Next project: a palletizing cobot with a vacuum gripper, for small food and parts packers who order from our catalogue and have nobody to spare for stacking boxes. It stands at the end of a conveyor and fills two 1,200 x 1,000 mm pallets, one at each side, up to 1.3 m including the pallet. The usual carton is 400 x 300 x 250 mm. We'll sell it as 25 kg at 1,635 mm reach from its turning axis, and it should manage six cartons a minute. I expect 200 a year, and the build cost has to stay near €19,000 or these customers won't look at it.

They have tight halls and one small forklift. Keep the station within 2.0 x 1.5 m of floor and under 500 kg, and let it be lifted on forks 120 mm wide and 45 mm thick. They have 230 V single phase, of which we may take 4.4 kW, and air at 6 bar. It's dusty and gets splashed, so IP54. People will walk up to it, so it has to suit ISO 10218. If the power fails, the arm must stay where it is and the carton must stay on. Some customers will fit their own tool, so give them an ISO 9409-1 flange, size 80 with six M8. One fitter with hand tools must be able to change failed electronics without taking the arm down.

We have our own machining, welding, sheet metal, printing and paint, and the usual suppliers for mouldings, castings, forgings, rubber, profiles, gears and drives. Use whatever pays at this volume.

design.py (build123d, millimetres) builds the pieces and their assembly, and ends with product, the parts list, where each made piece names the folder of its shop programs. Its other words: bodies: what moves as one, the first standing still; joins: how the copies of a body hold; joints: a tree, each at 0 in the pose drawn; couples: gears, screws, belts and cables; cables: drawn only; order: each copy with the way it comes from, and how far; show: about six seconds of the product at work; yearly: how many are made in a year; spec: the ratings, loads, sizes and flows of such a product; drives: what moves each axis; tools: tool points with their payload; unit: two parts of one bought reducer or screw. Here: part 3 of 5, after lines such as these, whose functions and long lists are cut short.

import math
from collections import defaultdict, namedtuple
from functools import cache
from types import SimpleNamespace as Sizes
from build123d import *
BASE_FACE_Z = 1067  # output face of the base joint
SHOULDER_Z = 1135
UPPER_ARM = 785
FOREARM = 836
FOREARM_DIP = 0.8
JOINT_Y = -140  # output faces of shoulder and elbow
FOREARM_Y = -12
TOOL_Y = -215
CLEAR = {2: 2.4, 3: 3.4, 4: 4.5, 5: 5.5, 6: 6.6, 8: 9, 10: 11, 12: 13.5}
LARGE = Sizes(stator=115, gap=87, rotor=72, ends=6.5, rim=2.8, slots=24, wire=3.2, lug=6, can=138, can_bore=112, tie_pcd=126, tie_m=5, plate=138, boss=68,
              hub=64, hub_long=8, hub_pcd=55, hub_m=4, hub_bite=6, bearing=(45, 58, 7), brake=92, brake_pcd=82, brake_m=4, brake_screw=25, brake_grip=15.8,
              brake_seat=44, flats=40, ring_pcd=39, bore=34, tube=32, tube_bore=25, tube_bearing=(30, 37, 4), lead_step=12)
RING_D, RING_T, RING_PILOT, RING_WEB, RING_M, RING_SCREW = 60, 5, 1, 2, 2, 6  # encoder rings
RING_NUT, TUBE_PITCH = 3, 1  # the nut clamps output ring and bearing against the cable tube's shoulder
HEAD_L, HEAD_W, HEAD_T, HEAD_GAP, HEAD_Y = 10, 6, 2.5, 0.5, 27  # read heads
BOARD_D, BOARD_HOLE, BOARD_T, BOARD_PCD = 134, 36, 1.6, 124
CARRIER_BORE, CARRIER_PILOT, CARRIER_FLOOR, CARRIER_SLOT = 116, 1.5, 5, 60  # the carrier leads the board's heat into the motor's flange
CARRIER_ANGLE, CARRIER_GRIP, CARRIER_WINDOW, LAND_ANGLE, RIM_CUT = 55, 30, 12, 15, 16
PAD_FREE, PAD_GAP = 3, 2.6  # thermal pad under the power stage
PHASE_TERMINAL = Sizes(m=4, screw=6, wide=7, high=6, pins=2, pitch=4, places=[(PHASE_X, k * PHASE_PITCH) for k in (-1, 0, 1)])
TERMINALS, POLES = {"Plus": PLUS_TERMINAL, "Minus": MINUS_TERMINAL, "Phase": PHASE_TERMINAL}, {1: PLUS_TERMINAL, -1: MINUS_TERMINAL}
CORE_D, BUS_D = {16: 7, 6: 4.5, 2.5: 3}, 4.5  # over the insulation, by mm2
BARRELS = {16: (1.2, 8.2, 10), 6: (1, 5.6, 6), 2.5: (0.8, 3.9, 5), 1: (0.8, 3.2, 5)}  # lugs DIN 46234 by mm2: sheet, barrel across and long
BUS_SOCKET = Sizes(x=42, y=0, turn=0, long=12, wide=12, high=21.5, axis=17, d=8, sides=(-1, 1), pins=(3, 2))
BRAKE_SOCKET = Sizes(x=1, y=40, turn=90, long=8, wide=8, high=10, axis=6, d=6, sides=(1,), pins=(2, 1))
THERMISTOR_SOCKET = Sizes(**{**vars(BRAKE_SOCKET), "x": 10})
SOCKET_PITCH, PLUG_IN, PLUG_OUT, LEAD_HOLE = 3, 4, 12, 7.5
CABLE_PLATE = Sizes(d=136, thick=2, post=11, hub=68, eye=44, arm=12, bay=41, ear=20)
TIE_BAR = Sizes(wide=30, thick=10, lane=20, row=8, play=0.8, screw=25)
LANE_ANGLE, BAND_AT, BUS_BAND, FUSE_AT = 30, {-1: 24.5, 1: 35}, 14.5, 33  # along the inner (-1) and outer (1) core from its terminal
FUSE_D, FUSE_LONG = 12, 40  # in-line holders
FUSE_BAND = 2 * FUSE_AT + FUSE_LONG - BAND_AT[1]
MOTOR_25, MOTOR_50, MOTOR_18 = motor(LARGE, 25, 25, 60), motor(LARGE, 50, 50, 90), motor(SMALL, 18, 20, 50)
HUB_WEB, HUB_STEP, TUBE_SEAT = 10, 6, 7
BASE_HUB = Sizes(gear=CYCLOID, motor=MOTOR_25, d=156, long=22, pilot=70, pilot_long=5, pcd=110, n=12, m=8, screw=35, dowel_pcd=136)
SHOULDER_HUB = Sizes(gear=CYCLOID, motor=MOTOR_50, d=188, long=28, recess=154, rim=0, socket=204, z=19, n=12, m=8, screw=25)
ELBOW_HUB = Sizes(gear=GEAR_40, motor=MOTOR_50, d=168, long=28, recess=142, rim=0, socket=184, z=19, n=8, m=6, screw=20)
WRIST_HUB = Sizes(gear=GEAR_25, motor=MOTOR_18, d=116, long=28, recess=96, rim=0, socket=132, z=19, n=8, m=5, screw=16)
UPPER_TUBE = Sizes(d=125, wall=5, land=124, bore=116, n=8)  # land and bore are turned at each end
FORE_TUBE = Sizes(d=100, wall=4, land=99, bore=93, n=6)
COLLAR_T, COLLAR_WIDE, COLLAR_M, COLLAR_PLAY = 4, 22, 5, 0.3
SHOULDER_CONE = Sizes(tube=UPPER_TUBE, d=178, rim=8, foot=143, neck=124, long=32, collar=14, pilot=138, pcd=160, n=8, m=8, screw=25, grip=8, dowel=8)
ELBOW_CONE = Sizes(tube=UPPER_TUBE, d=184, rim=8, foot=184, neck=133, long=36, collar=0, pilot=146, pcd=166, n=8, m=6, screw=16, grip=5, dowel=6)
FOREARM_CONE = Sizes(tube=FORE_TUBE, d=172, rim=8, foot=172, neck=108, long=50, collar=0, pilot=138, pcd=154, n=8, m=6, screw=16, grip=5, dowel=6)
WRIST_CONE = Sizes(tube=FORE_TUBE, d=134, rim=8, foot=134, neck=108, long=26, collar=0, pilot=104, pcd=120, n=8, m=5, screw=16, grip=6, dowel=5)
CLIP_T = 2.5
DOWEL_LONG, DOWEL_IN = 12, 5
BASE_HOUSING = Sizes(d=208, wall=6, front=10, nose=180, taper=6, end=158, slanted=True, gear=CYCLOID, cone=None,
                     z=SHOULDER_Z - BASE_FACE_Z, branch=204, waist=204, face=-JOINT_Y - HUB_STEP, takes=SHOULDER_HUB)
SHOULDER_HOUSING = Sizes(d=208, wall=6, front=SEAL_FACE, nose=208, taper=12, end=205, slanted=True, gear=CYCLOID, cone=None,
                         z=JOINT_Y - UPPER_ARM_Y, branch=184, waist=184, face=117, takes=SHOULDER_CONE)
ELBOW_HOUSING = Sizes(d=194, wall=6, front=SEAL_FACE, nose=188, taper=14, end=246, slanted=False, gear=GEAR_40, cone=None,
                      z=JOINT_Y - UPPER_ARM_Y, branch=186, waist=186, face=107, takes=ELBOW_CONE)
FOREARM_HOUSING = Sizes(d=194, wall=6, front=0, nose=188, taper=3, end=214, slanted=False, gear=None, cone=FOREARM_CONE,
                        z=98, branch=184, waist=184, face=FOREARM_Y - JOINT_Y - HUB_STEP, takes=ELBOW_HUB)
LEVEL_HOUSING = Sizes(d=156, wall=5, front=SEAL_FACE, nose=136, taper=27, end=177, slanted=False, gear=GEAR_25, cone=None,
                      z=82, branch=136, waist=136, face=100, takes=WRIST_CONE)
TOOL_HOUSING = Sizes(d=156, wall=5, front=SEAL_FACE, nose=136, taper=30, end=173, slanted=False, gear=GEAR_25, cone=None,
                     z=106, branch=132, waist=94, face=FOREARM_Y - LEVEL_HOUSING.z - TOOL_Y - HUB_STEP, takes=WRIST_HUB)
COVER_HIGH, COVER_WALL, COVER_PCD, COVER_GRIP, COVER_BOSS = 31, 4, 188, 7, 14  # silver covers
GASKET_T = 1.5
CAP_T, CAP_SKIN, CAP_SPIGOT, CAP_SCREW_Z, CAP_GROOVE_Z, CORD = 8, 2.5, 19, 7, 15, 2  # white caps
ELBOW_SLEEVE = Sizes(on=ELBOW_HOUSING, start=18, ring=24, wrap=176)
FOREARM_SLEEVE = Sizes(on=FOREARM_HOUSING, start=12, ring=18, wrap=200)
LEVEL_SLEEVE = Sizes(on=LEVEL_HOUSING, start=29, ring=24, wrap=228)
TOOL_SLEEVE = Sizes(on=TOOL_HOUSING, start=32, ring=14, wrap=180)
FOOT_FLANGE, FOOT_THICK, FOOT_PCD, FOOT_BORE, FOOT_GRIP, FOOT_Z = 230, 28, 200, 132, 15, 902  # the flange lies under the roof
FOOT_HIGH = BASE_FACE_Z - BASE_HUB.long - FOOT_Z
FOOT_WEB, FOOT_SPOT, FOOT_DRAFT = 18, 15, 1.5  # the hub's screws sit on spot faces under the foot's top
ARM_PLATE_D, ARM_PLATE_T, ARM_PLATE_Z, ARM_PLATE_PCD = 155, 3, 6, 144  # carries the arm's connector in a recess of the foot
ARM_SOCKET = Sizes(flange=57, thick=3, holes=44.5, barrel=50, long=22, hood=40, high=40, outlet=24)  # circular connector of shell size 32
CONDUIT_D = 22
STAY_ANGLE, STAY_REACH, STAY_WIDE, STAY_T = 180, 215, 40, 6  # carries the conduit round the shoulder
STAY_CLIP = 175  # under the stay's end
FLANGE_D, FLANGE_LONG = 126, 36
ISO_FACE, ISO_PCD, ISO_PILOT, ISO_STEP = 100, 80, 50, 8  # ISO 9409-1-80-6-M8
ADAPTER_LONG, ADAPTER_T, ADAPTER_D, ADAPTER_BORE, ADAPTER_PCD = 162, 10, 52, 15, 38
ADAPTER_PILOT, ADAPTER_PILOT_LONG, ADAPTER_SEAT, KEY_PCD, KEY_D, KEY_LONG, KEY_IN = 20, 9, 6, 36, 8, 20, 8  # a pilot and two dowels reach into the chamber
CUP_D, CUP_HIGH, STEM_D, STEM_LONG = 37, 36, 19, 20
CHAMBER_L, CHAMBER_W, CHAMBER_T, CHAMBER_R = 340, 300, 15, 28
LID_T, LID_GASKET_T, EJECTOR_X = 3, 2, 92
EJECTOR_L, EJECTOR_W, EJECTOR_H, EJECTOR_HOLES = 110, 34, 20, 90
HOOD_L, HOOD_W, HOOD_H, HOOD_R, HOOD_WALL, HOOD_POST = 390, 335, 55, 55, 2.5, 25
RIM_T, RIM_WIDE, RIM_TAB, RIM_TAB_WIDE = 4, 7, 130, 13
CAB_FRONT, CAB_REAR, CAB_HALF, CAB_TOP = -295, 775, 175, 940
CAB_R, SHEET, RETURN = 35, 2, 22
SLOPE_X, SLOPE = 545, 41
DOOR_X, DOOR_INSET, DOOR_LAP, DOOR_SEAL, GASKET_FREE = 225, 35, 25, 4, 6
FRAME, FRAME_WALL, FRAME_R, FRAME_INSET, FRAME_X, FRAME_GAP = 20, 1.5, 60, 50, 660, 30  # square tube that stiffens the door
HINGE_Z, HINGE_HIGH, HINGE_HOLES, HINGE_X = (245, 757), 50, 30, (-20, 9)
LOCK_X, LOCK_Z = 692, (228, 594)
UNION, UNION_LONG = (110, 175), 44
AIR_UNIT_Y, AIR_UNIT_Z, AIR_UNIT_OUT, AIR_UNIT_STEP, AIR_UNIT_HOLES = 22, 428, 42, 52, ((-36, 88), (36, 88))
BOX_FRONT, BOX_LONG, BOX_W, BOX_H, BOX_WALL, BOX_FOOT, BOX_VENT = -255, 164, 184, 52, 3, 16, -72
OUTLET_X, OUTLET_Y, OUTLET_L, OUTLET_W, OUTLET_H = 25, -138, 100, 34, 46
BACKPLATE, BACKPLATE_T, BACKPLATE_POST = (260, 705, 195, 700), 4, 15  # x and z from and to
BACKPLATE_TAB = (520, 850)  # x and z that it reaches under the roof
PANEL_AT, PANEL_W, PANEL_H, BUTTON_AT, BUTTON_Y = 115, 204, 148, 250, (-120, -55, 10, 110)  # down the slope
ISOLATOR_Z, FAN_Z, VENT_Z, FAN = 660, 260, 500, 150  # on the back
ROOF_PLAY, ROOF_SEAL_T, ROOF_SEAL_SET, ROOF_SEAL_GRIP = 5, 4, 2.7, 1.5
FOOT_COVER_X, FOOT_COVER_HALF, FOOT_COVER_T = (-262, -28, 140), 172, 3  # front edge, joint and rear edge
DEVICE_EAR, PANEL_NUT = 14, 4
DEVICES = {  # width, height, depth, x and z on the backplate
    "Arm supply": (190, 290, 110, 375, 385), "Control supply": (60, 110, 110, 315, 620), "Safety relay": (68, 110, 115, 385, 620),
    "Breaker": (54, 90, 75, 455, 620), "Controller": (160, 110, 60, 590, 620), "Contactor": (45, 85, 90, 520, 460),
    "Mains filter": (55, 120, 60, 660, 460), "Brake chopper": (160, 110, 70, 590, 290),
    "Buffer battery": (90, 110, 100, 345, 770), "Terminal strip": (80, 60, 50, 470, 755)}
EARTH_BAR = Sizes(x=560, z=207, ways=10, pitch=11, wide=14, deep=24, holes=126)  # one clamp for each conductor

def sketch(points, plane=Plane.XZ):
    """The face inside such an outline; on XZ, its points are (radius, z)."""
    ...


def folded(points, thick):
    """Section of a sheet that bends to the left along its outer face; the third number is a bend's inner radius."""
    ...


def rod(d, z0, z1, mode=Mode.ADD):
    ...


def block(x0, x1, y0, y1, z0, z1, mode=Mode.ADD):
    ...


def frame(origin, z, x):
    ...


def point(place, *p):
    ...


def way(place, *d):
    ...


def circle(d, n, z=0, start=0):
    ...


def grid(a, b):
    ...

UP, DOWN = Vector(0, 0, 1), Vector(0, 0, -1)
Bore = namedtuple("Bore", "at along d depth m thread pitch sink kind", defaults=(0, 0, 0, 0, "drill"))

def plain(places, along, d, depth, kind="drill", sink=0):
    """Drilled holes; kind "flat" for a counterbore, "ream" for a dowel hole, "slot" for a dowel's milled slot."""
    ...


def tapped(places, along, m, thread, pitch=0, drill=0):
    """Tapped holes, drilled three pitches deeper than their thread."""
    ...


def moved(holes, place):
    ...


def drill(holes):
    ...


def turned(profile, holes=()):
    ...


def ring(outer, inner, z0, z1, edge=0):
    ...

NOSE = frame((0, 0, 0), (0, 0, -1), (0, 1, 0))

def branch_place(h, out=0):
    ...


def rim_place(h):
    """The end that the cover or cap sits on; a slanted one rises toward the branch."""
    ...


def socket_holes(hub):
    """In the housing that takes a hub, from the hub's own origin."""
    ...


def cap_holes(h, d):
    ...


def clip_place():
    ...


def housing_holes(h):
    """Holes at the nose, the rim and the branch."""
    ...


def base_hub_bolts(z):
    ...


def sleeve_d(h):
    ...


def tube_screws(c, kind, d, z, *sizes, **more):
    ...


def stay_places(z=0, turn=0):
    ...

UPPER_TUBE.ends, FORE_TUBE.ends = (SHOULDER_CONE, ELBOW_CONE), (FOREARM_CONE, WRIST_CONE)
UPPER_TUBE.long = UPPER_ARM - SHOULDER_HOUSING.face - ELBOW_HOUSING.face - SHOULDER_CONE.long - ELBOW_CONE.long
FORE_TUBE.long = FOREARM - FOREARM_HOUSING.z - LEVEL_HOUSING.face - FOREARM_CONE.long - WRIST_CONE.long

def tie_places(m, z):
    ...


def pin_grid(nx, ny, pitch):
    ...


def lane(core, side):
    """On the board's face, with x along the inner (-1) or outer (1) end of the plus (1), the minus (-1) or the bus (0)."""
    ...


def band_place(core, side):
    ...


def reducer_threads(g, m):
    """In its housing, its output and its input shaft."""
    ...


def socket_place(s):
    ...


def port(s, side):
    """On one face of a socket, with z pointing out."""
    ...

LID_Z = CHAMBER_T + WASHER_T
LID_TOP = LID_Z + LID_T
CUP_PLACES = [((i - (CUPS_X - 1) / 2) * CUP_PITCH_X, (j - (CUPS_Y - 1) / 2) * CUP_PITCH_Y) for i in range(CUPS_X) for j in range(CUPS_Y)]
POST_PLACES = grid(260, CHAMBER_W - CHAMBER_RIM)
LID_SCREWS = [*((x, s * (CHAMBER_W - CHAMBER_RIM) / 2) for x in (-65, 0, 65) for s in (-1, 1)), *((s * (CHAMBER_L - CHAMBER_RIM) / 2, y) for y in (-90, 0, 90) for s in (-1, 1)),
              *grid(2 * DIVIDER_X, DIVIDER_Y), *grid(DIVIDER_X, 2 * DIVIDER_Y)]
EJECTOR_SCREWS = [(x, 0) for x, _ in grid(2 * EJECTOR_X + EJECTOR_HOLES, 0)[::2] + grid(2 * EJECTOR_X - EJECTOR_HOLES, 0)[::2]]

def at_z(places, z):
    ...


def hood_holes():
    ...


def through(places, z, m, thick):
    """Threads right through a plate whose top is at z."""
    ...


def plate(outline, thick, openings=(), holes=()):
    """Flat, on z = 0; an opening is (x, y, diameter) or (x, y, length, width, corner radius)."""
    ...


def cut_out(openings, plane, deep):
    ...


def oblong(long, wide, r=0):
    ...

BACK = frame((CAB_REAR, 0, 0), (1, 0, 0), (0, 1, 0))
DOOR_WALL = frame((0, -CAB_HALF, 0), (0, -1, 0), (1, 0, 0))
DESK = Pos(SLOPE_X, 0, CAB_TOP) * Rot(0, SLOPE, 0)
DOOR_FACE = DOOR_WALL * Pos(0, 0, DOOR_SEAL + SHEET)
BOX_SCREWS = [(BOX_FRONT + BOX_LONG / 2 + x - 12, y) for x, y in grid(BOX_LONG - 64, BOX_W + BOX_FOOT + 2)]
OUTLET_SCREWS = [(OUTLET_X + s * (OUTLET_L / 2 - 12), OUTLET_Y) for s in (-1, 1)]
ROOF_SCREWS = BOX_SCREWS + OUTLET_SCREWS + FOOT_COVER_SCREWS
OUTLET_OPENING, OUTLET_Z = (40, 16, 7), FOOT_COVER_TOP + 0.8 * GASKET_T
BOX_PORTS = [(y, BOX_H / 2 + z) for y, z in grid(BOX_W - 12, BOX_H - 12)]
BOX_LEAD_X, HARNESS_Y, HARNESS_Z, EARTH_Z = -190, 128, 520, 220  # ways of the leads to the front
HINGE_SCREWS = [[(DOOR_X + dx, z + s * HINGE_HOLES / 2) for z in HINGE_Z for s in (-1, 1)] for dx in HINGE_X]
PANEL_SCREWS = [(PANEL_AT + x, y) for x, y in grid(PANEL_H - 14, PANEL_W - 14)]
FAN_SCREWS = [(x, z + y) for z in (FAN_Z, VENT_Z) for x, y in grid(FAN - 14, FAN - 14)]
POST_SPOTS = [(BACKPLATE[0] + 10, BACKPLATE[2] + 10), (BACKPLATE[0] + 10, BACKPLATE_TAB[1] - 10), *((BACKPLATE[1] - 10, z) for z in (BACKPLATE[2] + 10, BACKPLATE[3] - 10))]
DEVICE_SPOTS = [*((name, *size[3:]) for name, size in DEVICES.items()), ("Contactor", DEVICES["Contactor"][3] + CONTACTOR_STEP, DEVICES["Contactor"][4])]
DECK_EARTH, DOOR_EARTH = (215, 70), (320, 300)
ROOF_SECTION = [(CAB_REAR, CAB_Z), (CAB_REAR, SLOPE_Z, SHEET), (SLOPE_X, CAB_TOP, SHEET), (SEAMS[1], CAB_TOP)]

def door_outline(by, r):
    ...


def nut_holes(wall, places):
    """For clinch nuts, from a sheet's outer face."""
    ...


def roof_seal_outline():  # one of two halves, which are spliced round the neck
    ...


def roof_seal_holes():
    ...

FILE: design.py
def make_roof_seal():
    return plate(roof_seal_outline(), ROOF_SEAL_T, [(OUTLET_X, OUTLET_Y, *OUTLET_OPENING), *roof_seal_holes()])


def make_foot_cover(end):
    edge, joint = FOOT_COVER_X[end], FOOT_COVER_X[1]
    return plate([(edge, FOOT_COVER_HALF, -10), (edge, -FOOT_COVER_HALF, -10), (joint, -FOOT_COVER_HALF), (joint, FOOT_COVER_HALF)], FOOT_COVER_T,
                 [(0, 0, BASE_HUB.d + 2 * ROOF_PLAY + 2), (BOX_LEAD_X, 0, 25), (OUTLET_X, OUTLET_Y, *OUTLET_OPENING), *((x, y, CLEAR[4]) for x, y in ROOF_SCREWS)])


def rear_roof_holes():
    return nut_holes(DESK, PANEL_SCREWS) + nut_holes(BACK, FAN_SCREWS)


def make_rear_roof():
    """Top, desk and back in one strip."""
    with BuildPart() as roof:
        extrude(sketch(folded(ROOF_SECTION, SHEET)), amount=CAB_HALF, both=True)
        cut_out([(PANEL_AT, 0, PANEL_H - 28, PANEL_W - 28, 2), *((BUTTON_AT, y, 22.5) for y in BUTTON_Y)], Plane(DESK), -SHEET)
        cut_out([(0, ISOLATOR_Z, 22.5), *((0, z, FAN - 26, FAN - 26, 2) for z in (FAN_Z, VENT_Z))], Plane(BACK), -SHEET)
        drill(rear_roof_holes())
    return roof.part


def door_holes():
    return nut_holes(Pos(0, 0, SHEET), HINGE_SCREWS[1])


def make_door():
    return plate(door_outline(0, 4), SHEET, [(LOCK_X, z, 22.5) for z in LOCK_Z], door_holes())


def door_frame_path():
    """Its centre line, from the middle of the hinge side round to there again; it passes inside the locks."""
    (left, low, _), _, (right, knee, _), slope, top = door_outline(FRAME_INSET, 0)
    middle = sum(HINGE_Z) / 2
    return [(left, middle - FRAME_GAP / 2), (left, low), (FRAME_X, low), (FRAME_X, knee + (right - FRAME_X) * math.tan(math.radians(SLOPE))), slope[:2], top[:2], (left, middle + FRAME_GAP / 2)]


def make_door_frame():
    path = door_frame_path()
    with BuildPart() as bent:
        with BuildLine():
            FilletPolyline(*path, radius=FRAME_R)
        with BuildSketch(Plane(origin=path[0], x_dir=(1, 0, 0), z_dir=(0, -1, 0))):
            RectangleRounded(FRAME, FRAME, 2 * FRAME_WALL)
            RectangleRounded(FRAME - 2 * FRAME_WALL, FRAME - 2 * FRAME_WALL, FRAME_WALL, mode=Mode.SUBTRACT)
        sweep()
    return bent.part


def door_gasket_outlines():
    return door_outline(DOOR_LAP - 11, 16), door_outline(DOOR_LAP - 1, 8)


def make_door_gasket():
    with BuildPart() as gasket:
        for outline, mode in zip(door_gasket_outlines(), (Mode.ADD, Mode.SUBTRACT)):
            extrude(sketch(outline, Plane.XY), amount=GASKET_FREE, mode=mode)
    return gasket.part


def device_screws(name):
    wide, high = DEVICES[name][:2]
    return grid(wide - 30, high + DEVICE_EAR) if wide > 180 else [(0, s * (high + DEVICE_EAR) / 2) for s in (-1, 1)]


def backplate_holes():
    bar = [(EARTH_BAR.x + s * EARTH_BAR.holes / 2, EARTH_BAR.z) for s in (-1, 1)]
    return through([(x + dx, z + dz) for name, x, z in DEVICE_SPOTS for dx, dz in device_screws(name)] + bar, BACKPLATE_T, 4, BACKPLATE_T)


def make_backplate():
    (x0, x1, z0, z1), (x2, z2) = BACKPLATE, BACKPLATE_TAB
    return plate([(x0, z0, -3), (x1, z0, -3), (x1, z1, -3), (x2, z1, -3), (x2, z2, -3), (x0, z2, -3)], BACKPLATE_T, [(x, z, CLEAR[6]) for x, z in POST_SPOTS], backplate_holes())


def box_section():
    """The top box's extrusion: outside and room, as (y, z)."""
    half, inner, boss = BOX_W / 2, BOX_W / 2 - BOX_WALL, 11
    outside = [(half + BOX_FOOT + 1, 0), (half + BOX_FOOT + 1, BOX_WALL), (half, BOX_WALL), (half, BOX_H - 2), (half - 2, BOX_H)]
    room = [(half - boss - 3, BOX_WALL), (half - boss, boss), (inner, boss + 3), (inner, BOX_H - boss - 3), (half - boss, BOX_H - boss), (half - boss - 3, BOX_H - BOX_WALL)]
    return [side + [(-y, z) for y, z in side[::-1]] for side in (outside, room)]

def box_holes():
    return ([h for x, along in ((0, 1), (BOX_LONG, -1)) for h in tapped([(x, y, z) for y, z in BOX_PORTS], (along, 0, 0), 4, 10)]
            + plain([(x - BOX_FRONT, y, 0) for x, y in BOX_SCREWS], UP, CLEAR[4], BOX_WALL + 1) + plain([(BOX_LEAD_X - BOX_FRONT, 0, 0)], UP, 25, BOX_WALL + 1))


def make_top_box():
    outside, room = box_section()
    with BuildPart() as box:
        extrude(sketch(outside, Plane.YZ), amount=BOX_LONG)
        extrude(sketch(room, Plane.YZ), amount=BOX_LONG, mode=Mode.SUBTRACT)
        drill(box_holes())
    return box.part


def make_box_end(hole_y):
    return plate(oblong(BOX_W, BOX_H - 1, 3), SHEET, [(y, z - BOX_H / 2, CLEAR[4]) for y, z in BOX_PORTS] + [(hole_y, 0, 16.5)])


# ================================================================ Bought parts of the station
def panel_part(head, m, deep):
    """Its head stands on z = 0, its thread goes through the panel."""
    return turned([(0, -deep), (m / 2 - 1, -deep), (m / 2 - 1, -12), (m / 2, -12), (m / 2, 0), *head])


def make_signal_socket():  # M16
    return panel_part([(10.5, 0), (10.5, 3), (8.5, 3), (8.5, 14, 1), (0, 14)], 16, 22)


def make_signal_plug():
    return turned([(8.5, 4), (11, 4, 1), (11, 20, 1), (9.5, 20), (9.5, 40), (6, 54), (0, 54), (0, 14), (8.5, 14)])


def make_air_union():  # M16, with the sleeve of its quick coupling
    return panel_part([(10.5, 0), (10.5, 6), (8, 6), (8, 14), (12, 14, 1), (12, UNION_LONG, 2), (4.1, UNION_LONG), (4.1, UNION_LONG - 10), (0, UNION_LONG - 10)], 16, 24)


def make_vent_plug():  # M16
    return panel_part([(10.5, 0), (10.5, 3), (7, 3), (7, 5), (10, 5), (10, 12, -3), (0, 12)], 16, 14)


def make_cable_gland():  # M16
    return turned([(4.2, -12), (8, -12), (8, 0), (11, 0), (11, 6), (10, 6), (10, 22, -4), (4.2, 22)])


def make_grommet(hole, wall):
    r = hole / 2
    return turned([(r - 2, -3), (r + 2, -3, -1), (r + 2, 0), (r, 0), (r, wall), (r + 2, wall), (r + 2, wall + 3, -1), (r - 2, wall + 3)])


def make_conduit_end():
    return turned([(0, 0), (CONDUIT_D / 2 + 2, 0, 1), (CONDUIT_D / 2 + 2, 16, 3), (0, 16)])


def make_teach_socket():
    with BuildPart() as teach:
        block(-32, 32, -17, 17, 0, 3)
        rod(16, -12, 0)
        with Locations((-16, 0)):
            rod(18, 3, 9)
            rod(12, 3, 9, Mode.SUBTRACT)
    return teach.part


def make_stop_button():  # 22 mm panel standard
    return panel_part([(14.75, 0), (14.75, 11), (9, 11), (9, 20), (20, 20), (20, 39, -9), (0, 39)], 22, 47)


def make_push_button():  # 22 mm panel standard
    return panel_part([(14.75, 0), (14.75, 11, 1), (11, 11), (11, 13, 1), (0, 13)], 22, 47)


def make_isolator():  # 22 mm panel standard
    with BuildPart() as switch:
        add(panel_part([(24, 0), (24, 8, 2), (0, 8)], 22, 55))
        block(-5, 5, -22, 22, 8, 28)
    return switch.part


def make_touch_panel():
    with BuildPart() as panel:
        extrude(sketch(oblong(PANEL_H, PANEL_W, 6), Plane.XY), amount=6)
        block(15 - PANEL_H / 2, PANEL_H / 2 - 15, 15 - PANEL_W / 2, PANEL_W / 2 - 15, -32, 0)
        block(26 - PANEL_H / 2, PANEL_H / 2 - 26, 24 - PANEL_W / 2, PANEL_W / 2 - 24, 5, 6, Mode.SUBTRACT)  # screen
        drill(plain(at_z(grid(PANEL_H - 14, PANEL_W - 14), 0), UP, CLEAR[4], 7))
    return panel.part


def make_louvre(deep):  # a filter louvre, with or without its fan
    with BuildPart() as louvre:
        extrude(sketch(oblong(FAN, FAN, 6), Plane.XY), amount=6)
        block(14 - FAN / 2, FAN / 2 - 14, 14 - FAN / 2, FAN / 2 - 14, -deep, 0)
        rod(FAN - 36, -deep, 0, Mode.SUBTRACT)
        with Locations((0, 0, 3)), GridLocations(0, 14, 1, 8):
            Box(FAN - 36, 7, 6, mode=Mode.SUBTRACT)
        drill(plain(at_z(grid(FAN - 14, FAN - 14), 0), UP, CLEAR[4], 7))
    return louvre.part


def make_device(name):
    wide, high, deep = DEVICES[name][:3]
    with BuildPart() as device:
        block(-wide / 2, wide / 2, -high / 2, high / 2, 0, deep)
        block(-wide / 2, wide / 2, -high / 2 - DEVICE_EAR, high / 2 + DEVICE_EAR, 0, 3)
        for s in (-1, 1):  # steps for the terminals
            with Locations((0, s * high / 2, deep)):
                Box(wide, 44, 40, mode=Mode.SUBTRACT)
        drill(plain(at_z(device_screws(name), 0), UP, CLEAR[4], 4))
    return device.part


def make_earth_bar():
    b = EARTH_BAR
    with BuildPart() as bar:
        block(-b.holes / 2 - 7, b.holes / 2 + 7, -b.wide / 2, b.wide / 2, 0, 3)
        block(-b.ways * b.pitch / 2, b.ways * b.pitch / 2, -b.wide / 2, b.wide / 2, 0, b.deep)
        drill(plain(at_z(pin_grid(b.ways, 1, b.pitch), b.deep), DOWN, b.pitch - 3, 2, "flat") + plain(at_z(pin_grid(2, 1, b.holes), 0), UP, CLEAR[4], 4))
    return bar.part


def make_weld_post():
    return turned([(0, 0), (7, 0), (7, BACKPLATE_POST, 0.5), (3, BACKPLATE_POST), (3, 3), (0, 3)])


def make_earth_stud():
    return turned([(0, 0), (7, 0), (7, 4), (3, 4), (3, 20), (0, 20)])


def make_toothed_washer():
    return turned(ring(11, 6.4, 0, 0.7))


def make_hinge_leaf(on_door):
    """About the pin, which lies along y."""
    x = HINGE_X[on_door] + 5
    z0, z1 = (DOOR_SEAL + SHEET - 8, 3) if on_door else (-8, 0)
    with BuildPart() as leaf:
        block(*((0, 22) if on_door else (-22, 0)), -HINGE_HIGH / 2, HINGE_HIGH / 2, z0, z1)
        with Locations(Plane.XZ):
            Cylinder(5.2, HINGE_HIGH, mode=Mode.SUBTRACT)
            Cylinder(5.5, 19.6) if on_door else Cylinder(5.5, HINGE_HIGH)
            Cylinder(6, 20, mode=Mode.SUBTRACT) if not on_door else Cylinder(2.55, 20, mode=Mode.SUBTRACT)
            if on_door:
                for s in (-1, 1):
                    with Locations((0, 0, s * (HINGE_HIGH / 4 + 4.9))):
                        Cylinder(6, HINGE_HIGH / 2 - 9.8, mode=Mode.SUBTRACT)
            else:
                Cylinder(2.5, HINGE_HIGH)
        drill(plain([(x, s * HINGE_HOLES / 2, z0) for s in (-1, 1)], UP, CLEAR[4], 9))
    return leaf.part


def make_lock_body():
    with BuildPart() as body:
        revolve(sketch([(6.1, -12), (11, -12), (11, 0), (14, 0), (14, 4, 2), (6.1, 4)]))
    return body.part


def make_lock_tongue():
    behind, ramp = -2 * SHEET - DOOR_SEAL, GASKET_FREE - DOOR_SEAL + 1.2
    with BuildPart() as tongue:
        rod(12, -15, 2)
        extrude(sketch([(-10, -9, -4), (19, -9), (19, 9), (-10, 9, -4)], Plane.XY.offset(-15)), amount=3)
        extrude(sketch([(19, -15), (22, -15), (22, behind - 4), (40, behind - 4), (40, behind), (19, behind)]), amount=9, both=True)
        for s in (-1, 1):  # ramps draw the door in
            extrude(sketch([(2 * s, behind), (9 * s, behind - ramp), (9 * s, behind)], Plane.YZ.offset(31)), amount=9, both=True, mode=Mode.SUBTRACT)
        extrude(sketch([(33, behind), (40, behind - ramp), (40, behind)]), amount=9, both=True, mode=Mode.SUBTRACT)
        block(-3, 3, -3, 3, -4, 2, Mode.SUBTRACT)  # for the key
    return tongue.part


def make_air_unit_bracket():
    with BuildPart() as bracket:
        block(-46, 46, 26, 98, 0, 3)
        block(-22, 22, 26, 29, 3, AIR_UNIT_OUT + 21)
        with Locations(Plane.XZ.offset(-26) * Pos(0, AIR_UNIT_OUT)):
            Cylinder(12.25, 10, mode=Mode.SUBTRACT)
        drill(plain(at_z(AIR_UNIT_HOLES, 0), UP, CLEAR[4], 4))
    return bracket.part


def air_unit_threads():
    """For the two bowls, and G3/8 for the hand valve."""
    return [*(Bore(Vector(x, -26, AIR_UNIT_OUT), Vector(0, 1, 0), 28, 10, 30, 9, 1.5, kind="flat") for x in (0, AIR_UNIT_STEP)),
            Bore(Vector(-22, 0, AIR_UNIT_OUT), Vector(1, 0, 0), 15, 12, 16.66, 11, 1.337, kind="flat")]


def make_air_unit_body():
    """Filter regulator and lubricator; x runs along the air's way, y up."""
    with BuildPart() as body:
        for x in (0, AIR_UNIT_STEP):
            block(x - 22, x + 22, -26, 26, AIR_UNIT_OUT - 21, AIR_UNIT_OUT + 21)
        block(0, AIR_UNIT_STEP, -14, 14, AIR_UNIT_OUT - 14, AIR_UNIT_OUT + 14)
        chamfer(body.edges().filter_by(Axis.Y).filter_by(lambda e: e.length > 50), 4)
        with Locations(Plane.XZ.offset(-33) * Pos(0, AIR_UNIT_OUT)):
            Cylinder(12, 14)  # the regulator's neck
        for x, out, d, high in ((0, -4, 16, 14), (-10, 12, 9, 5)):  # the lubricator's sight dome and filler plug
            add(turned([(0, 0), (d / 2, 0), (d / 2, high, -d / 4), (0, high)]).moved(frame((AIR_UNIT_STEP + x, 26, AIR_UNIT_OUT + out), (0, 1, 0), UP)))
        block(-14, 14, -14, 14, AIR_UNIT_OUT + 21, AIR_UNIT_OUT + 25)  # square gauge
        rod(23, AIR_UNIT_OUT + 24, AIR_UNIT_OUT + 25, Mode.SUBTRACT)
        drill(air_unit_threads())
    return body.part


def make_air_bowl():
    with BuildPart() as bowl:
        revolve(sketch([(0, -68), (4, -68), (4, -62), (18, -62, -8), (18, 0), (15, 0), (15, 8), (0, 8)]))
        with Locations((0, 0, -29)), PolarLocations(18, 4):
            Box(3, 6, 44, mode=Mode.SUBTRACT)  # windows in the guard
    return bowl.part


def make_air_knob():
    return turned([(12, 3), (19, 3), (19, 9), (16, 9), (15, 40), (15, 46), (21, 46), (21, 70, -4), (0, 70), (0, 16), (12, 16)])


def make_air_valve():
    with BuildPart() as valve:
        rod(22, 0, 40)
        rod(16.66, -9, 0)
        rod(16.66, 30, 40, Mode.SUBTRACT)
        block(10, 26, -5, 5, 14, 26)
        block(26, 30, -7, 7, 8, 56)  # handle
    return valve.part


def make_hose_coupling():  # G3/8
    with BuildPart() as coupling:
        revolve(sketch([(0, -9), (8.33, -9), (8.33, 0), (9, 0), (9, 10), (11.5, 10, 1), (11.5, 40, 2), (6, 40), (6, 20), (0, 20)]))
        with BuildSketch():
            RegularPolygon(11, 6, major_radius=False)
        extrude(amount=7)
    return coupling.part


def make_air_outlet():
    with BuildPart() as outlet:
        block(-OUTLET_L / 2, OUTLET_L / 2, -OUTLET_W / 2, OUTLET_W / 2, 0, OUTLET_H)
        fillet(outlet.edges().filter_by(Axis.Z), 4)
        for x, y in OUTLET_SCREWS:
            drill(plain([(x - OUTLET_X, 0, OUTLET_H)], DOWN, CLEAR[4], OUTLET_H + 1) + plain([(x - OUTLET_X, 0, OUTLET_H)], DOWN, 9, OUTLET_H - 8, "flat"))
    return outlet.part


# ================================================================ Where each copy stands, and how it gets there
PLACES, BODIES, JOINS = defaultdict(list), defaultdict(list, station=[]), []


def copy(piece, place, body="station"):
    PLACES[piece].append(place)
    BODIES[body].append(name := f"{piece}-{len(PLACES[piece])}")
    return name


def copies(piece, shape):
    return [place * shape for place in PLACES[piece]]


def join(first, others, how):
    JOINS.extend([first, other, how] for other in ([others] if isinstance(others, str) else others))


def put(names, source=None, travel=300):
    return {"put": [names] if isinstance(names, str) else names, **({"from": [round(v, 6) for v in source], "travel": travel} if source else {})}


def put_along(names, *moves):
    """In several straight moves, from its place outward."""
    return {**put(names), "path": [[round(v, 4) for v in move] for move in moves]}


def group(name, steps, source, travel=300):
    return [{"group": name, "steps": steps}, put("@" + name, source, travel)]


def screws(piece, place, holes, body="station", grip=0, travel=60):
    """One in each hole, its head so far before the hole's mouth."""
    return [put(copy(piece, Plane(h.at - h.along * grip, z_dir=-h.along).location, body), -h.along, travel) for h in moved(holes, place)]


def clinch(sheet, wall, places, body="station"):
    """Nuts pressed into a sheet from behind."""
    nuts = [copy("Clinch nut", wall * Pos(x, y, -SHEET) * Rot(180, 0, 0), body) for x, y in places]
    join(sheet, nuts, "press")
    return put(nuts, way(wall, 0, 0, -1), 6)


def earth_stud(on_piece, place, body="station"):
    stud, out = copy("Earth stud", place, body), way(place, 0, 0, 1)
    join(on_piece, stud, "weld")
    return [put(stud, out, 30), put(copy("Toothed washer", place * Pos(0, 0, 4), body), out, 30), put(copy("Nut M6", place * Pos(0, 0, 4.7), body), out, 30)]


def on(places, z=0):
    """Screws that go down through these places."""
    return plain([(*tuple(Vector(p))[:2], z) for p in places], DOWN, 0, 0)


DIP = Rot(0, -FOREARM_DIP, 0)
ELBOW = Pos(0, 0, SHOULDER_Z + UPPER_ARM) * DIP
WRIST = point(ELBOW, -FOREARM, FOREARM_Y - LEVEL_HOUSING.z, 0)
FOREARM_PLACE = ELBOW * frame((-FOREARM_HOUSING.z, FOREARM_Y, 0), (1, 0, 0), (0, -1, 0))
# name, size in the names of its pieces, place, housing, motor, hub; the bodies of its housing and of its output; how far the output stands turned
Joint = namedtuple("Joint", "name size place housing motor hub stator output turn", defaults=[Rot(0, 0, 0)])
BASE = Joint("base", "Base", frame((0, 0, BASE_FACE_Z), UP, (0, -1, 0)), BASE_HOUSING, MOTOR_25, BASE_HUB, "turret", "station")
SHOULDER = Joint("shoulder", "Shoulder", frame((0, JOINT_Y, SHOULDER_Z), (0, -1, 0), UP), SHOULDER_HOUSING, MOTOR_50, SHOULDER_HUB, "upper arm", "turret")
ELBOW_JOINT = Joint("elbow", "Elbow", frame((0, JOINT_Y, SHOULDER_Z + UPPER_ARM), (0, -1, 0), DOWN), ELBOW_HOUSING, MOTOR_50, ELBOW_HUB, "upper arm", "forearm", Rot(0, 0, FOREARM_DIP))
LEVEL = Joint("levelling", "Wrist", frame(WRIST, (0, 1, 0), way(DIP, 1, 0, 0)), LEVEL_HOUSING, MOTOR_18, WRIST_HUB, "forearm", "wrist", Rot(0, 0, FOREARM_DIP))
TOOL = Joint("tool", "Wrist", frame((WRIST.X, TOOL_Y, WRIST.Z - TOOL_HOUSING.z), UP, (0, 1, 0)), TOOL_HOUSING, MOTOR_18, WRIST_HUB, "wrist", "tool")
JOINTS = (BASE, SHOULDER, ELBOW_JOINT, LEVEL, TOOL)
GRIPPER = Pos(point(TOOL.place, 0, 0, -FLANGE_LONG - ADAPTER_LONG - LID_TOP))
HINGE, LOCKS = DOOR_WALL * Pos(DOOR_X - 5, 0, 8), ("lower lock", "upper lock")
DOOR_STUD = DOOR_FACE * Pos(*DOOR_EARTH, -SHEET) * Rot(180, 0, 0)
TRUNK = {"base": {-1: 16, 1: 16}, "shoulder": {-1: 16, 1: 6}, "elbow": {-1: 2.5, 1: 6}, "levelling": {-1: 2.5, 1: 2.5}, "tool": {1: 2.5}}  # mm2 of the inner and outer cores
PLATE_TOP = CABLE_PLATE.post + CABLE_PLATE.thick
ARM_SOCKET_Z = FOOT_Z + ARM_PLATE_Z - ARM_PLATE_T
ARM_PLUG_Z = ARM_SOCKET_Z - ARM_SOCKET.thick - ARM_SOCKET.long
BARS, FUSES = [], []  # the faces of the tie bars, with x into the link; the fuse holders, with z the way of the current
CLIPS = []  # the eyes of the conduit's clips; it runs along their y
PARTS = {}  # of each joint, the copies that its drive and gearing name


def board_face(j):
    return j.place * Pos(0, 0, j.housing.gear.back + j.motor.board_z + BOARD_T)


def plug_in(j, s, side, name):
    """A plug comes down from the open end of the housing, and is pushed home level."""
    place = board_face(j) * socket_place(s) * port(s, side)
    return put_along([copy(name, place, j.stator)], way(place, 0, 0, 1) * (PLUG_IN + 1), way(j.place, 0, 0, 1) * 120)


def trunk_lug(j, core, side):
    """The inner core's lug lies on the outer one's."""
    return board_face(j) * lane(core, side) * Pos(0, 0, POLES[core].high + BARRELS[TRUNK[j.name][1]][0] * (side < 0))


def phase_lug(j, k):
    return board_face(j) * Pos(*PHASE_TERMINAL.places[k], PHASE_TERMINAL.high) * Rot(0, 0, 180)


def screw_down(j, t, lugs):
    """Lugs as (mm2, place), from the terminal up."""
    area, last = lugs[-1]
    return [*(put(copy(f"Cable lug {size}xM{t.m}", place, j.stator), way(j.place, 0, 0, 1), 120) for size, place in lugs),
            *screws(f"Terminal screw M{t.m}", last, on([(0, 0)], BARRELS[area][0]), j.stator, travel=120)]


def tie_down(holder, thick, place, d, body, *held):
    tie = copy(f"Cable tie {d}x{thick}", place, body)
    join(tie, [holder, *held], "tie")
    return {**put(tie), "in_place": "tied"}


def lay_fuse(name, place, body):
    """On a face, from this place along x."""
    FUSES.append(place * frame((0, 0, FUSE_D / 2), (1, 0, 0), UP))
    return copy(name, FUSES[-1], body)


def connect(j):
    """Through the housing's open rear: the trunk's lugs and the bus plugs, then a tie on each core, and on each plug's moulded boot."""
    areas, face, holder = TRUNK[j.name], board_face(j) * Pos(0, 0, PLATE_TOP), PARTS[j.name].plate
    sides = sorted(areas, reverse=True)
    steps = [step for core, t in POLES.items() for step in screw_down(j, t, [(areas[side], trunk_lug(j, core, side)) for side in sides])]
    steps += [plug_in(j, BUS_SOCKET, side, "Bus plug") for side in sides]
    for core, side in ((core, side) for core in (1, 0, -1) for side in sides):
        if j is SHOULDER and core == side == 1:
            fuse = lay_fuse("Elbow fuse", face * lane(1, 1) * Pos(FUSE_AT, 0), j.stator)
            steps += [put(fuse, way(face, 0, 0, 1), 80), *(tie_down(holder, CABLE_PLATE.thick, face * lane(1, 1) * Pos(x, 0), FUSE_D, j.stator, fuse) for x in (BAND_AT[1], FUSE_BAND))]
        else:
            steps += [tie_down(holder, CABLE_PLATE.thick, face * band_place(core, side), CORE_D[areas[side]] if core else BUS_SOCKET.d, j.stator)]
    return steps


def build_joint(j, housing):
    """The steps that fill a housing: reducer and hub from the front, all else from the rear."""
    g, m, fixed, spinning = j.housing.gear, j.motor, j.stator, j.name + " rotor"
    kit, size = "Large" if m.stator == LARGE.stator else "Small", {25: "Medium", 50: "Long", 18: "Small"}[m.stack]
    front, rear, back = way(j.place, 0, 0, -1), way(j.place, 0, 0, 1), j.place * Pos(0, 0, g.back)

    def at(z, *turn):
        return back * Pos(0, 0, z) * Rot(*turn or (0, 0, 0))

    steps = [put(copy(housing, j.place, fixed))]
    output = j.place * j.turn
    reducer = [copy(f"{j.size} reducer {part}", place, body) for part, place, body in (("housing", j.place, fixed), ("output", output, j.output), ("input", j.place, spinning))]
    steps += [put(reducer, front), *screws(f"Cap screw M{g.m}x{g.screw}", j.place, housing_holes(j.housing)[0], fixed, g.thick, 120)]
    shaft, rotor = copy(f"{size} rotor shaft", back, spinning), copy(f"{size} rotor", at(m.stack_z), spinning)
    steps += group(j.name + " shaft", [put(shaft), put(rotor, rear, 120)], rear)
    steps += screws(f"Cap screw M{m.hub_m}x{m.hub_screw}", back, on(circle(m.hub_pcd, 6), m.head_z), spinning, travel=250)
    bearing = [copy(f"{kit} bearing inner", at(m.bearing_z), spinning), copy(f"{kit} bearing outer", at(m.bearing_z), fixed)]
    can, stator = copy(f"{size} motor can", back, fixed), copy(f"{size} stator", at(m.stack_z), fixed)
    windings = [copy(f"{size} winding", at(m.stack_z, 180, 0, 0), fixed), copy(f"{size} winding", at(m.stack_z + m.stack), fixed)]
    steps += [put(bearing, rear), *group(j.name + " stator", [put(can), put([stator, *windings], rear, 120)], rear), put(copy(f"{kit} rear flange", at(m.can_z), fixed), rear)]
    steps += screws(f"Cap screw M{m.tie_m}x{m.tie_screw}", back, on(tie_places(m, 0), m.tie_z), fixed, travel=250)
    steps += [put([copy(f"{kit} brake body", at(m.brake_z), fixed), copy(f"{kit} brake disc", at(m.brake_z), spinning)], rear)]
    steps += screws(f"Cap screw M{m.brake_m}x{m.brake_screw}", back, on(circle(m.brake_pcd, 3), m.brake_z + m.brake_grip), fixed, travel=200)
    # the motor's shim is picked by depth gauge: shaft end over rear flange, against the read head over the legs of its own carrier
    steps += [put(copy(f"{kit} motor shim", at(m.shaft_z), spinning), rear), put(copy(f"{kit} motor encoder ring", at(m.ring_z), spinning), rear),
              *screws(f"Cap screw M{RING_M}x{RING_SCREW}", back, on(circle(m.ring_pcd, 4, 0, 45), m.ring_z + RING_PILOT + RING_WEB), spinning, travel=150)]
    carrier, pad = copy(f"{kit} board carrier", at(m.brake_z), fixed), copy("Gap pad", at(m.board_z - PAD_GAP), fixed)
    steps += [put(carrier, rear), *screws("Cap screw M3x35", back, on(circle(BOARD_PCD, 4, 0, CARRIER_ANGLE), m.brake_z - CARRIER_PILOT + CARRIER_GRIP), fixed, travel=150)]
    hub, tube = copy("Tool flange" if j is TOOL else f"{j.size} hub", output, j.output), copy(f"{j.size} cable tube", j.place, j.output)
    seal = [] if j is BASE else [copy(f"{j.size} V-ring", j.place, j.output)]
    steps += group(j.name + " hub", [put(hub), put(tube, rear, 30), *(put(s, rear, 250) for s in seal)], front)
    steps += screws(f"Cap screw M{g.out_m}x{g.out_screw}", output, reducer_threads(g, m)[1], j.output, HUB_WEB, 80)
    steps += [put([copy(f"{kit} tube bearing inner", at(m.journal_z), j.output), copy(f"{kit} tube bearing outer", at(m.journal_z), fixed)], rear)]
    top, board = board_face(j), copy("Driver board", at(m.board_z), fixed)
    above = [copy("Output read head", top * Pos(0, HEAD_Y), fixed),
             *(copy(f"{name} socket", top * socket_place(s), fixed) for name, s in (("Bus", BUS_SOCKET), ("Brake", BRAKE_SOCKET), ("Thermistor", THERMISTOR_SOCKET))),
             *(copy(f"{name} terminal", top * Pos(x, y), fixed) for name, t in TERMINALS.items() for x, y in t.places)]
    below = [copy("Motor read head", at(m.board_z) * Pos(0, HEAD_Y) * Rot(180, 0, 0), fixed)]
    steps += [put(pad, rear), *group(j.name + " board", [put(board), put(above, rear, 30), put(below, front, 20)], rear)]
    steps += screws("Board standoff", top, on(circle(BOARD_PCD, 4, 0, 45)), fixed, travel=120)
    # the output's shim is picked by feeler gauge between ring and read head
    steps += [put(copy(f"{kit} {part}", at(z), j.output), rear)
              for part, z in (("output shim", m.journal_z + m.tube_bearing[2]), ("output encoder ring", m.top_ring_z), ("ring nut", m.tube_z - RING_NUT))]
    holder = copy("Fuse plate" if j is SHOULDER else "Cable plate", top * Pos(0, 0, CABLE_PLATE.post), fixed)
    steps += [put(holder, rear), *screws("Cap screw M3x8", top, on(circle(BOARD_PCD, 4, 0, 45), PLATE_TOP), fixed, travel=120)]
    steps += [step for k in range(3) for step in screw_down(j, PHASE_TERMINAL, [(m.lug, phase_lug(j, k))])]
    steps += [plug_in(j, BRAKE_SOCKET, 1, "Brake plug"), plug_in(j, THERMISTOR_SOCKET, 1, "Thermistor plug")]
    join(shaft, rotor, "glue")
    join(shaft, bearing[0], "press")
    join(can, stator, "glue")
    join(tube, hub, "glue")
    join(carrier, pad, "glue")
    join(hub, seal, "press")  # a V-ring grips by its own stretch
    join(board, above + below, "solder")
    PARTS[j.name] = Sizes(stator=stator, rotor=rotor, input=reducer[2], output=reducer[1], plate=holder)
    return steps


def build_cover(j):
    rim = j.place * rim_place(j.housing)
    seat, out = rim * Pos(0, 0, 0.85 * GASKET_T), way(rim, 0, 0, 1)
    return [put(copy("Cover gasket", rim, j.stator), out, 80), put(copy("Joint cover", seat, j.stator), out, 80),
            *screws("Cap screw M4x16", seat, on(circle(COVER_PCD, 4, 0, 45), COVER_GRIP), j.stator)]


def build_cap(sleeve, s, size, place, body):
    h, out = s.on, way(place, 0, 0, 1)
    cap, seal = copy(f"{size} cap", place * rim_place(h), body), copy(f"{size} cap seal", place * rim_place(h) * Pos(0, 0, -CAP_GROOVE_Z), body)
    return [put(copy(sleeve, place, body), out, 250), *group(cap, [put(cap), put(seal, -out, 20)], out, 40), *screws("Button screw M4x16", place, cap_holes(h, sleeve_d(h)), body)]


def cone_dowel(c, mouth, housing, body):
    dowel = copy(f"Dowel {c.dowel}x{DOWEL_LONG}", mouth * Pos(c.pcd / 2, 0, DOWEL_IN - DOWEL_LONG), body)
    join(f"{housing} housing-1", dowel, "press")  # m6 in H7
    return put(dowel, way(mouth, 0, 0, 1), 20)


def cone_screws(c, mouth, body):
    return screws(f"Cap screw M{c.m}x{c.screw}", mouth, on(circle(c.pcd, c.n, 0, 180 / c.n), c.grip), body)


def build_link(size, t, cones, mouths, clip_turns, area, body):
    """A tube, bonded and screwed to a cone at each end, with its length of the trunk tied in; also gives the places of its two conduit clips."""
    out, steps, clips = way(mouths[0], 0, 0, 1), [], []
    tube = copy(f"{size} tube", mouths[0] * Pos(0, 0, t.ends[0].long), body)
    for name, c, mouth, turn, source in zip(cones, t.ends, mouths, clip_turns, (-out, out)):
        cone, collar = copy(name, mouth, body), mouth * Pos(0, 0, c.long + c.collar) * Rot(0, 0, turn)
        join(tube, cone, "glue")
        holes = tube_screws(c, plain, t.d + 2 * COLLAR_T, c.long + c.collar + COLLAR_WIDE / 2, 0, 0)
        across, face = holes[::t.n // 2], mouth * Rot(0, 0, 180 / t.n) * frame((0, TIE_BAR.thick / 2, holes[0].at.Z), (0, 1, 0), UP)
        bar = copy(f"{size} tie bar", face * Pos(0, 0, -TIE_BAR.thick), body)
        steps += [put(copy(f"{size} collar", collar, body), source, 50), put(cone, source, 70), put(bar, source, 100),
                  *screws("Sunk screw M5x16", mouth, [h for h in holes if h not in across], body), *screws(f"Sunk screw M5x{TIE_BAR.screw}", mouth, across, body)]
        for core in (1, 0, -1):
            line = face * Pos(0, core * TIE_BAR.lane)
            if c is FOREARM_CONE and core > 0:
                fuse = lay_fuse("Wrist fuse", line * Pos(-FUSE_LONG / 2, 0), body)
                steps += [put(fuse, source, 100), *(tie_down(bar, TIE_BAR.thick, line * Pos(s * TIE_BAR.row, 0), FUSE_D, body, fuse) for s in (-1, 1))]
            else:
                steps += [tie_down(bar, TIE_BAR.thick, line * Pos(-TIE_BAR.row, 0), CORE_D[area] if core else BUS_D, body)]
        BARS.append(face)
        clips.append(collar * frame((t.d / 2 + COLLAR_T, 0, COLLAR_WIDE / 2), (1, 0, 0), UP))
    return [put(tube), *steps], clips


def hub_screws(j):
    return screws(f"Sunk screw M{j.hub.m}x{j.hub.screw}", j.place * j.turn, socket_holes(j.hub), j.output, travel=30)


def build_foot():
    """On the bench: the foot onto the base joint, and the connector, whose three leads are pushed straight up the cable tube in plain view."""
    foot, under = Pos(0, 0, FOOT_Z), frame((0, 0, ARM_SOCKET_Z), DOWN, (1, 0, 0))
    steps = build_joint(BASE, "Base housing")
    dowels = [copy(f"Dowel 8x{DOWEL_LONG}", foot * Pos(p)) for p in circle(BASE_HUB.dowel_pcd, 2, FOOT_HIGH - DOWEL_IN, 90)]
    join("Base hub-1", dowels, "press")
    steps += [put(dowels, DOWN, 20), put(copy("Arm foot", foot), DOWN, 60),
              *screws(f"Cap screw M{BASE_HUB.m}x{BASE_HUB.screw}", foot, plain(base_hub_bolts(FOOT_HIGH - FOOT_WEB), UP, 0, 0), travel=180)]
    connector = [put(copy("Connector plate", Pos(0, 0, ARM_SOCKET_Z))), put(copy("Arm socket", Pos(0, 0, ARM_SOCKET_Z)), DOWN, 60),
                 *screws("Button screw M4x8", under, on(grid(ARM_SOCKET.holes, ARM_SOCKET.holes), ARM_SOCKET.thick))]
    return [*steps, *group("arm connector", connector, DOWN, 80), *screws("Button screw M4x10", under, on(circle(ARM_PLATE_PCD, 4))),
            put(copy("Arm plug", Pos(0, 0, ARM_PLUG_Z)), DOWN, 60)]  # its lead goes into the column first, and is drawn out through the hand holes

def build_arm():
    """Each joint and link comes with its leads in it, the bus first; their ends are led into the open housing before as it is offered up."""
    foot = Pos(0, 0, FOOT_Z)
    dowels = [copy(f"Dowel 8x{DOWEL_LONG}", foot * Pos(p) * Pos(0, 0, DOWEL_IN - DOWEL_LONG)) for p in circle(FOOT_PCD, 2)]
    join("Column head-1", dowels, "press")
    steps = [put(dowels, UP, 60), *group("base joint", build_foot(), UP), *screws("Cap screw M12x35", foot, on(circle(FOOT_PCD, 8, 0, 22.5), FOOT_GRIP), travel=70)]
    steps += [*build_foot_covers(), *build_outlet()]
    steps += [*group("shoulder joint", build_joint(SHOULDER, "Shoulder housing"), (0, -1, 0)), *hub_screws(SHOULDER), *connect(BASE)]

    mouths = [j.place * branch_place(j.housing, j.housing.face) for j in (SHOULDER, ELBOW_JOINT)]
    pins = [cone_dowel(*end, "upper arm") for end in zip(UPPER_TUBE.ends, mouths, ("Shoulder", "Elbow"))]
    link, upper_clips = build_link("Upper arm", UPPER_TUBE, ("Shoulder cone", "Elbow cone"), mouths, (135, -45), TRUNK["shoulder"][1], "upper arm")
    steps += [pins[0], *group("upper arm link", link, UP), *cone_screws(SHOULDER_CONE, mouths[0], "upper arm"), *connect(SHOULDER)]
    steps += [*group("elbow joint", [*build_joint(ELBOW_JOINT, "Elbow housing"), pins[1]], UP), *cone_screws(ELBOW_CONE, mouths[1], "upper arm")]
    stay = mouths[0] * Rot(0, 0, STAY_ANGLE) * Pos(0, 0, SHOULDER_CONE.rim)
    steps += [put(copy("Forearm housing", FOREARM_PLACE, "forearm"), (0, 1, 0)), *hub_screws(ELBOW_JOINT)]

    ahead, mouths = way(DIP, -1, 0, 0), [FOREARM_PLACE * NOSE, LEVEL.place * branch_place(LEVEL_HOUSING, LEVEL_HOUSING.face)]
    pins += [cone_dowel(*end, "forearm") for end in zip(FORE_TUBE.ends, mouths, ("Forearm", "Levelling"))]
    link, fore_clips = build_link("Forearm", FORE_TUBE, ("Forearm cone", "Wrist cone"), mouths, (180, 240), TRUNK["elbow"][-1], "forearm")
    steps += [pins[2], *group("forearm link", link, ahead), *cone_screws(FOREARM_CONE, mouths[0], "forearm"), *connect(ELBOW_JOINT)]
    steps += [*group("levelling joint", [*build_joint(LEVEL, "Levelling housing"), pins[3]], ahead), *cone_screws(WRIST_CONE, mouths[1], "forearm")]
    steps += [*group("tool joint", build_joint(TOOL, "Tool housing"), (0, -1, 0)), *hub_screws(LEVEL), *connect(LEVEL), *connect(TOOL)]

    steps += build_cover(BASE) + build_cover(SHOULDER)
    steps += build_cap("Elbow sleeve", ELBOW_SLEEVE, "Elbow", ELBOW_JOINT.place, "upper arm") + build_cap("Forearm sleeve", FOREARM_SLEEVE, "Elbow", FOREARM_PLACE, "forearm")
    steps += build_cap("Levelling sleeve", LEVEL_SLEEVE, "Wrist", LEVEL.place, "forearm") + build_cap("Tool sleeve", TOOL_SLEEVE, "Wrist", TOOL.place, "wrist")
    steps += [put(copy("Conduit stay", stay, "upper arm"), way(stay, 1, 0, 0), 60), *screws("Button screw M5x12", stay, on(stay_places(), STAY_T), "upper arm", travel=15)]
    spare = upper_clips[0]  # the lower collar has no clip: a screw with a lock nut closes its hole
    locked = [*screws("Cap screw M4x10", spare, on([(0, 0)], 10 - COLLAR_T), "upper arm"), put(copy("Nut M4", spare, "upper arm"), way(spare, 0, 0, -1), 12)]
    steps += group("collar screw", locked, way(spare, 0, 0, 1), 30)
    for place, body, long in ((stay * Pos(STAY_CLIP, 0) * Rot(180, 0, 0), "upper arm", 8), (upper_clips[1], "upper arm", 6), (fore_clips[0] * Rot(0, 0, -50), "forearm", 6),
                              (fore_clips[1] * Rot(0, 0, -62), "forearm", 6), (TOOL.place * clip_place(), "wrist", 8)):
        steps += [put(copy("Conduit clip", place, body), way(place, 0, 0, 1), 40), *screws(f"Button screw M4x{long}", place, on([(0, 0)], CLIP_T), body, travel=30)]
        CLIPS.append(place * Pos(CONDUIT_D / 2 + 8.5, 0, CONDUIT_D / 2 + 2.5))
    return steps


def build_gripper():
    face, lid, hood = TOOL.place * Pos(0, 0, -FLANGE_LONG), GRIPPER * Pos(0, 0, LID_TOP), GRIPPER * Pos(0, 0, LID_TOP + HOOD_POST + HOOD_WALL - HOOD_H)
    dowel = copy(f"Dowel 8x{DOWEL_LONG}", face * Pos(circle(ISO_PCD, 1, -DOWEL_IN, 67.5)[0]), "tool")
    adapter, keys = copy("Tool adapter", face, "tool"), [copy(f"Dowel {KEY_D}x{KEY_LONG}", lid * Pos(p), "tool") for p in circle(KEY_PCD, 2, KEY_IN - KEY_LONG, 45)]
    steps = [put(dowel, DOWN, 20), *group("adapter", [put(adapter), put(keys, DOWN, 30)], DOWN, 40), *screws("Cap screw M8x25", face, plain(circle(ISO_PCD, 6, 0, 37.5), UP, 0, 0), "tool", ADAPTER_T)]
    shell, rim = copy("Gripper hood", hood, "tool"), copy("Hood rim", hood * Pos(0, 0, -RIM_T), "tool")
    head = [put(copy("Vacuum chamber", GRIPPER, "tool")), put(copy("Chamber gasket", GRIPPER * Pos(0, 0, CHAMBER_T), "tool"), UP, 20),
            put([copy("Washer M6", GRIPPER * Pos(p), "tool") for p in circle(ADAPTER_PCD, 4, CHAMBER_T)], UP, 20), put(copy("Chamber lid", GRIPPER * Pos(0, 0, LID_Z), "tool"), UP, 20),
            *screws("Button screw M4x10", lid, on(LID_SCREWS), "tool"), *screws("Hood standoff", lid, on(POST_PLACES), "tool"),
            put([copy("Ejector", lid * Rot(0, 0, turn) * Pos(EJECTOR_X, 0), "tool") for turn in (0, 180)], UP, 40), *screws("Cap screw M4x30", lid, on(EJECTOR_SCREWS, EJECTOR_H), "tool"),
            *group("hood", [put(shell), put(rim, DOWN, 20)], UP, 80), *screws("Button screw M4x10", hood, hood_holes(), "tool")]
    steps += [*group("vacuum head", head, DOWN, 100), *screws("Cap screw M6x30", GRIPPER, plain(circle(ADAPTER_PCD, 4), UP, 0, 0), "tool")]
    stems, cups = ([copy(piece, GRIPPER * Pos(x, y, z), "tool") for x, y in CUP_PLACES] for piece, z in (("Cup stem", 0), ("Bellows cup", -STEM_LONG)))
    join("Tool flange-1", dowel, "press")
    join(adapter, keys, "press")
    join(shell, rim, "glue")
    return steps + [put(stems + cups, DOWN, 40)]


def panel_mount(piece, place, nut="Thin nut M16", body="station"):
    """A part goes through a wall from outside, and its nut on from inside."""
    out = way(place, 0, 0, 1)
    return [put(copy(piece, place, body), out, 70), put(copy(nut, place * Pos(0, 0, -SHEET - PANEL_NUT), body), -out, 55)]


def grommet(hole, wall, place):
    return put(copy(f"Grommet {hole}x{wall}", place), way(place, 0, 0, 1), wall + 8)
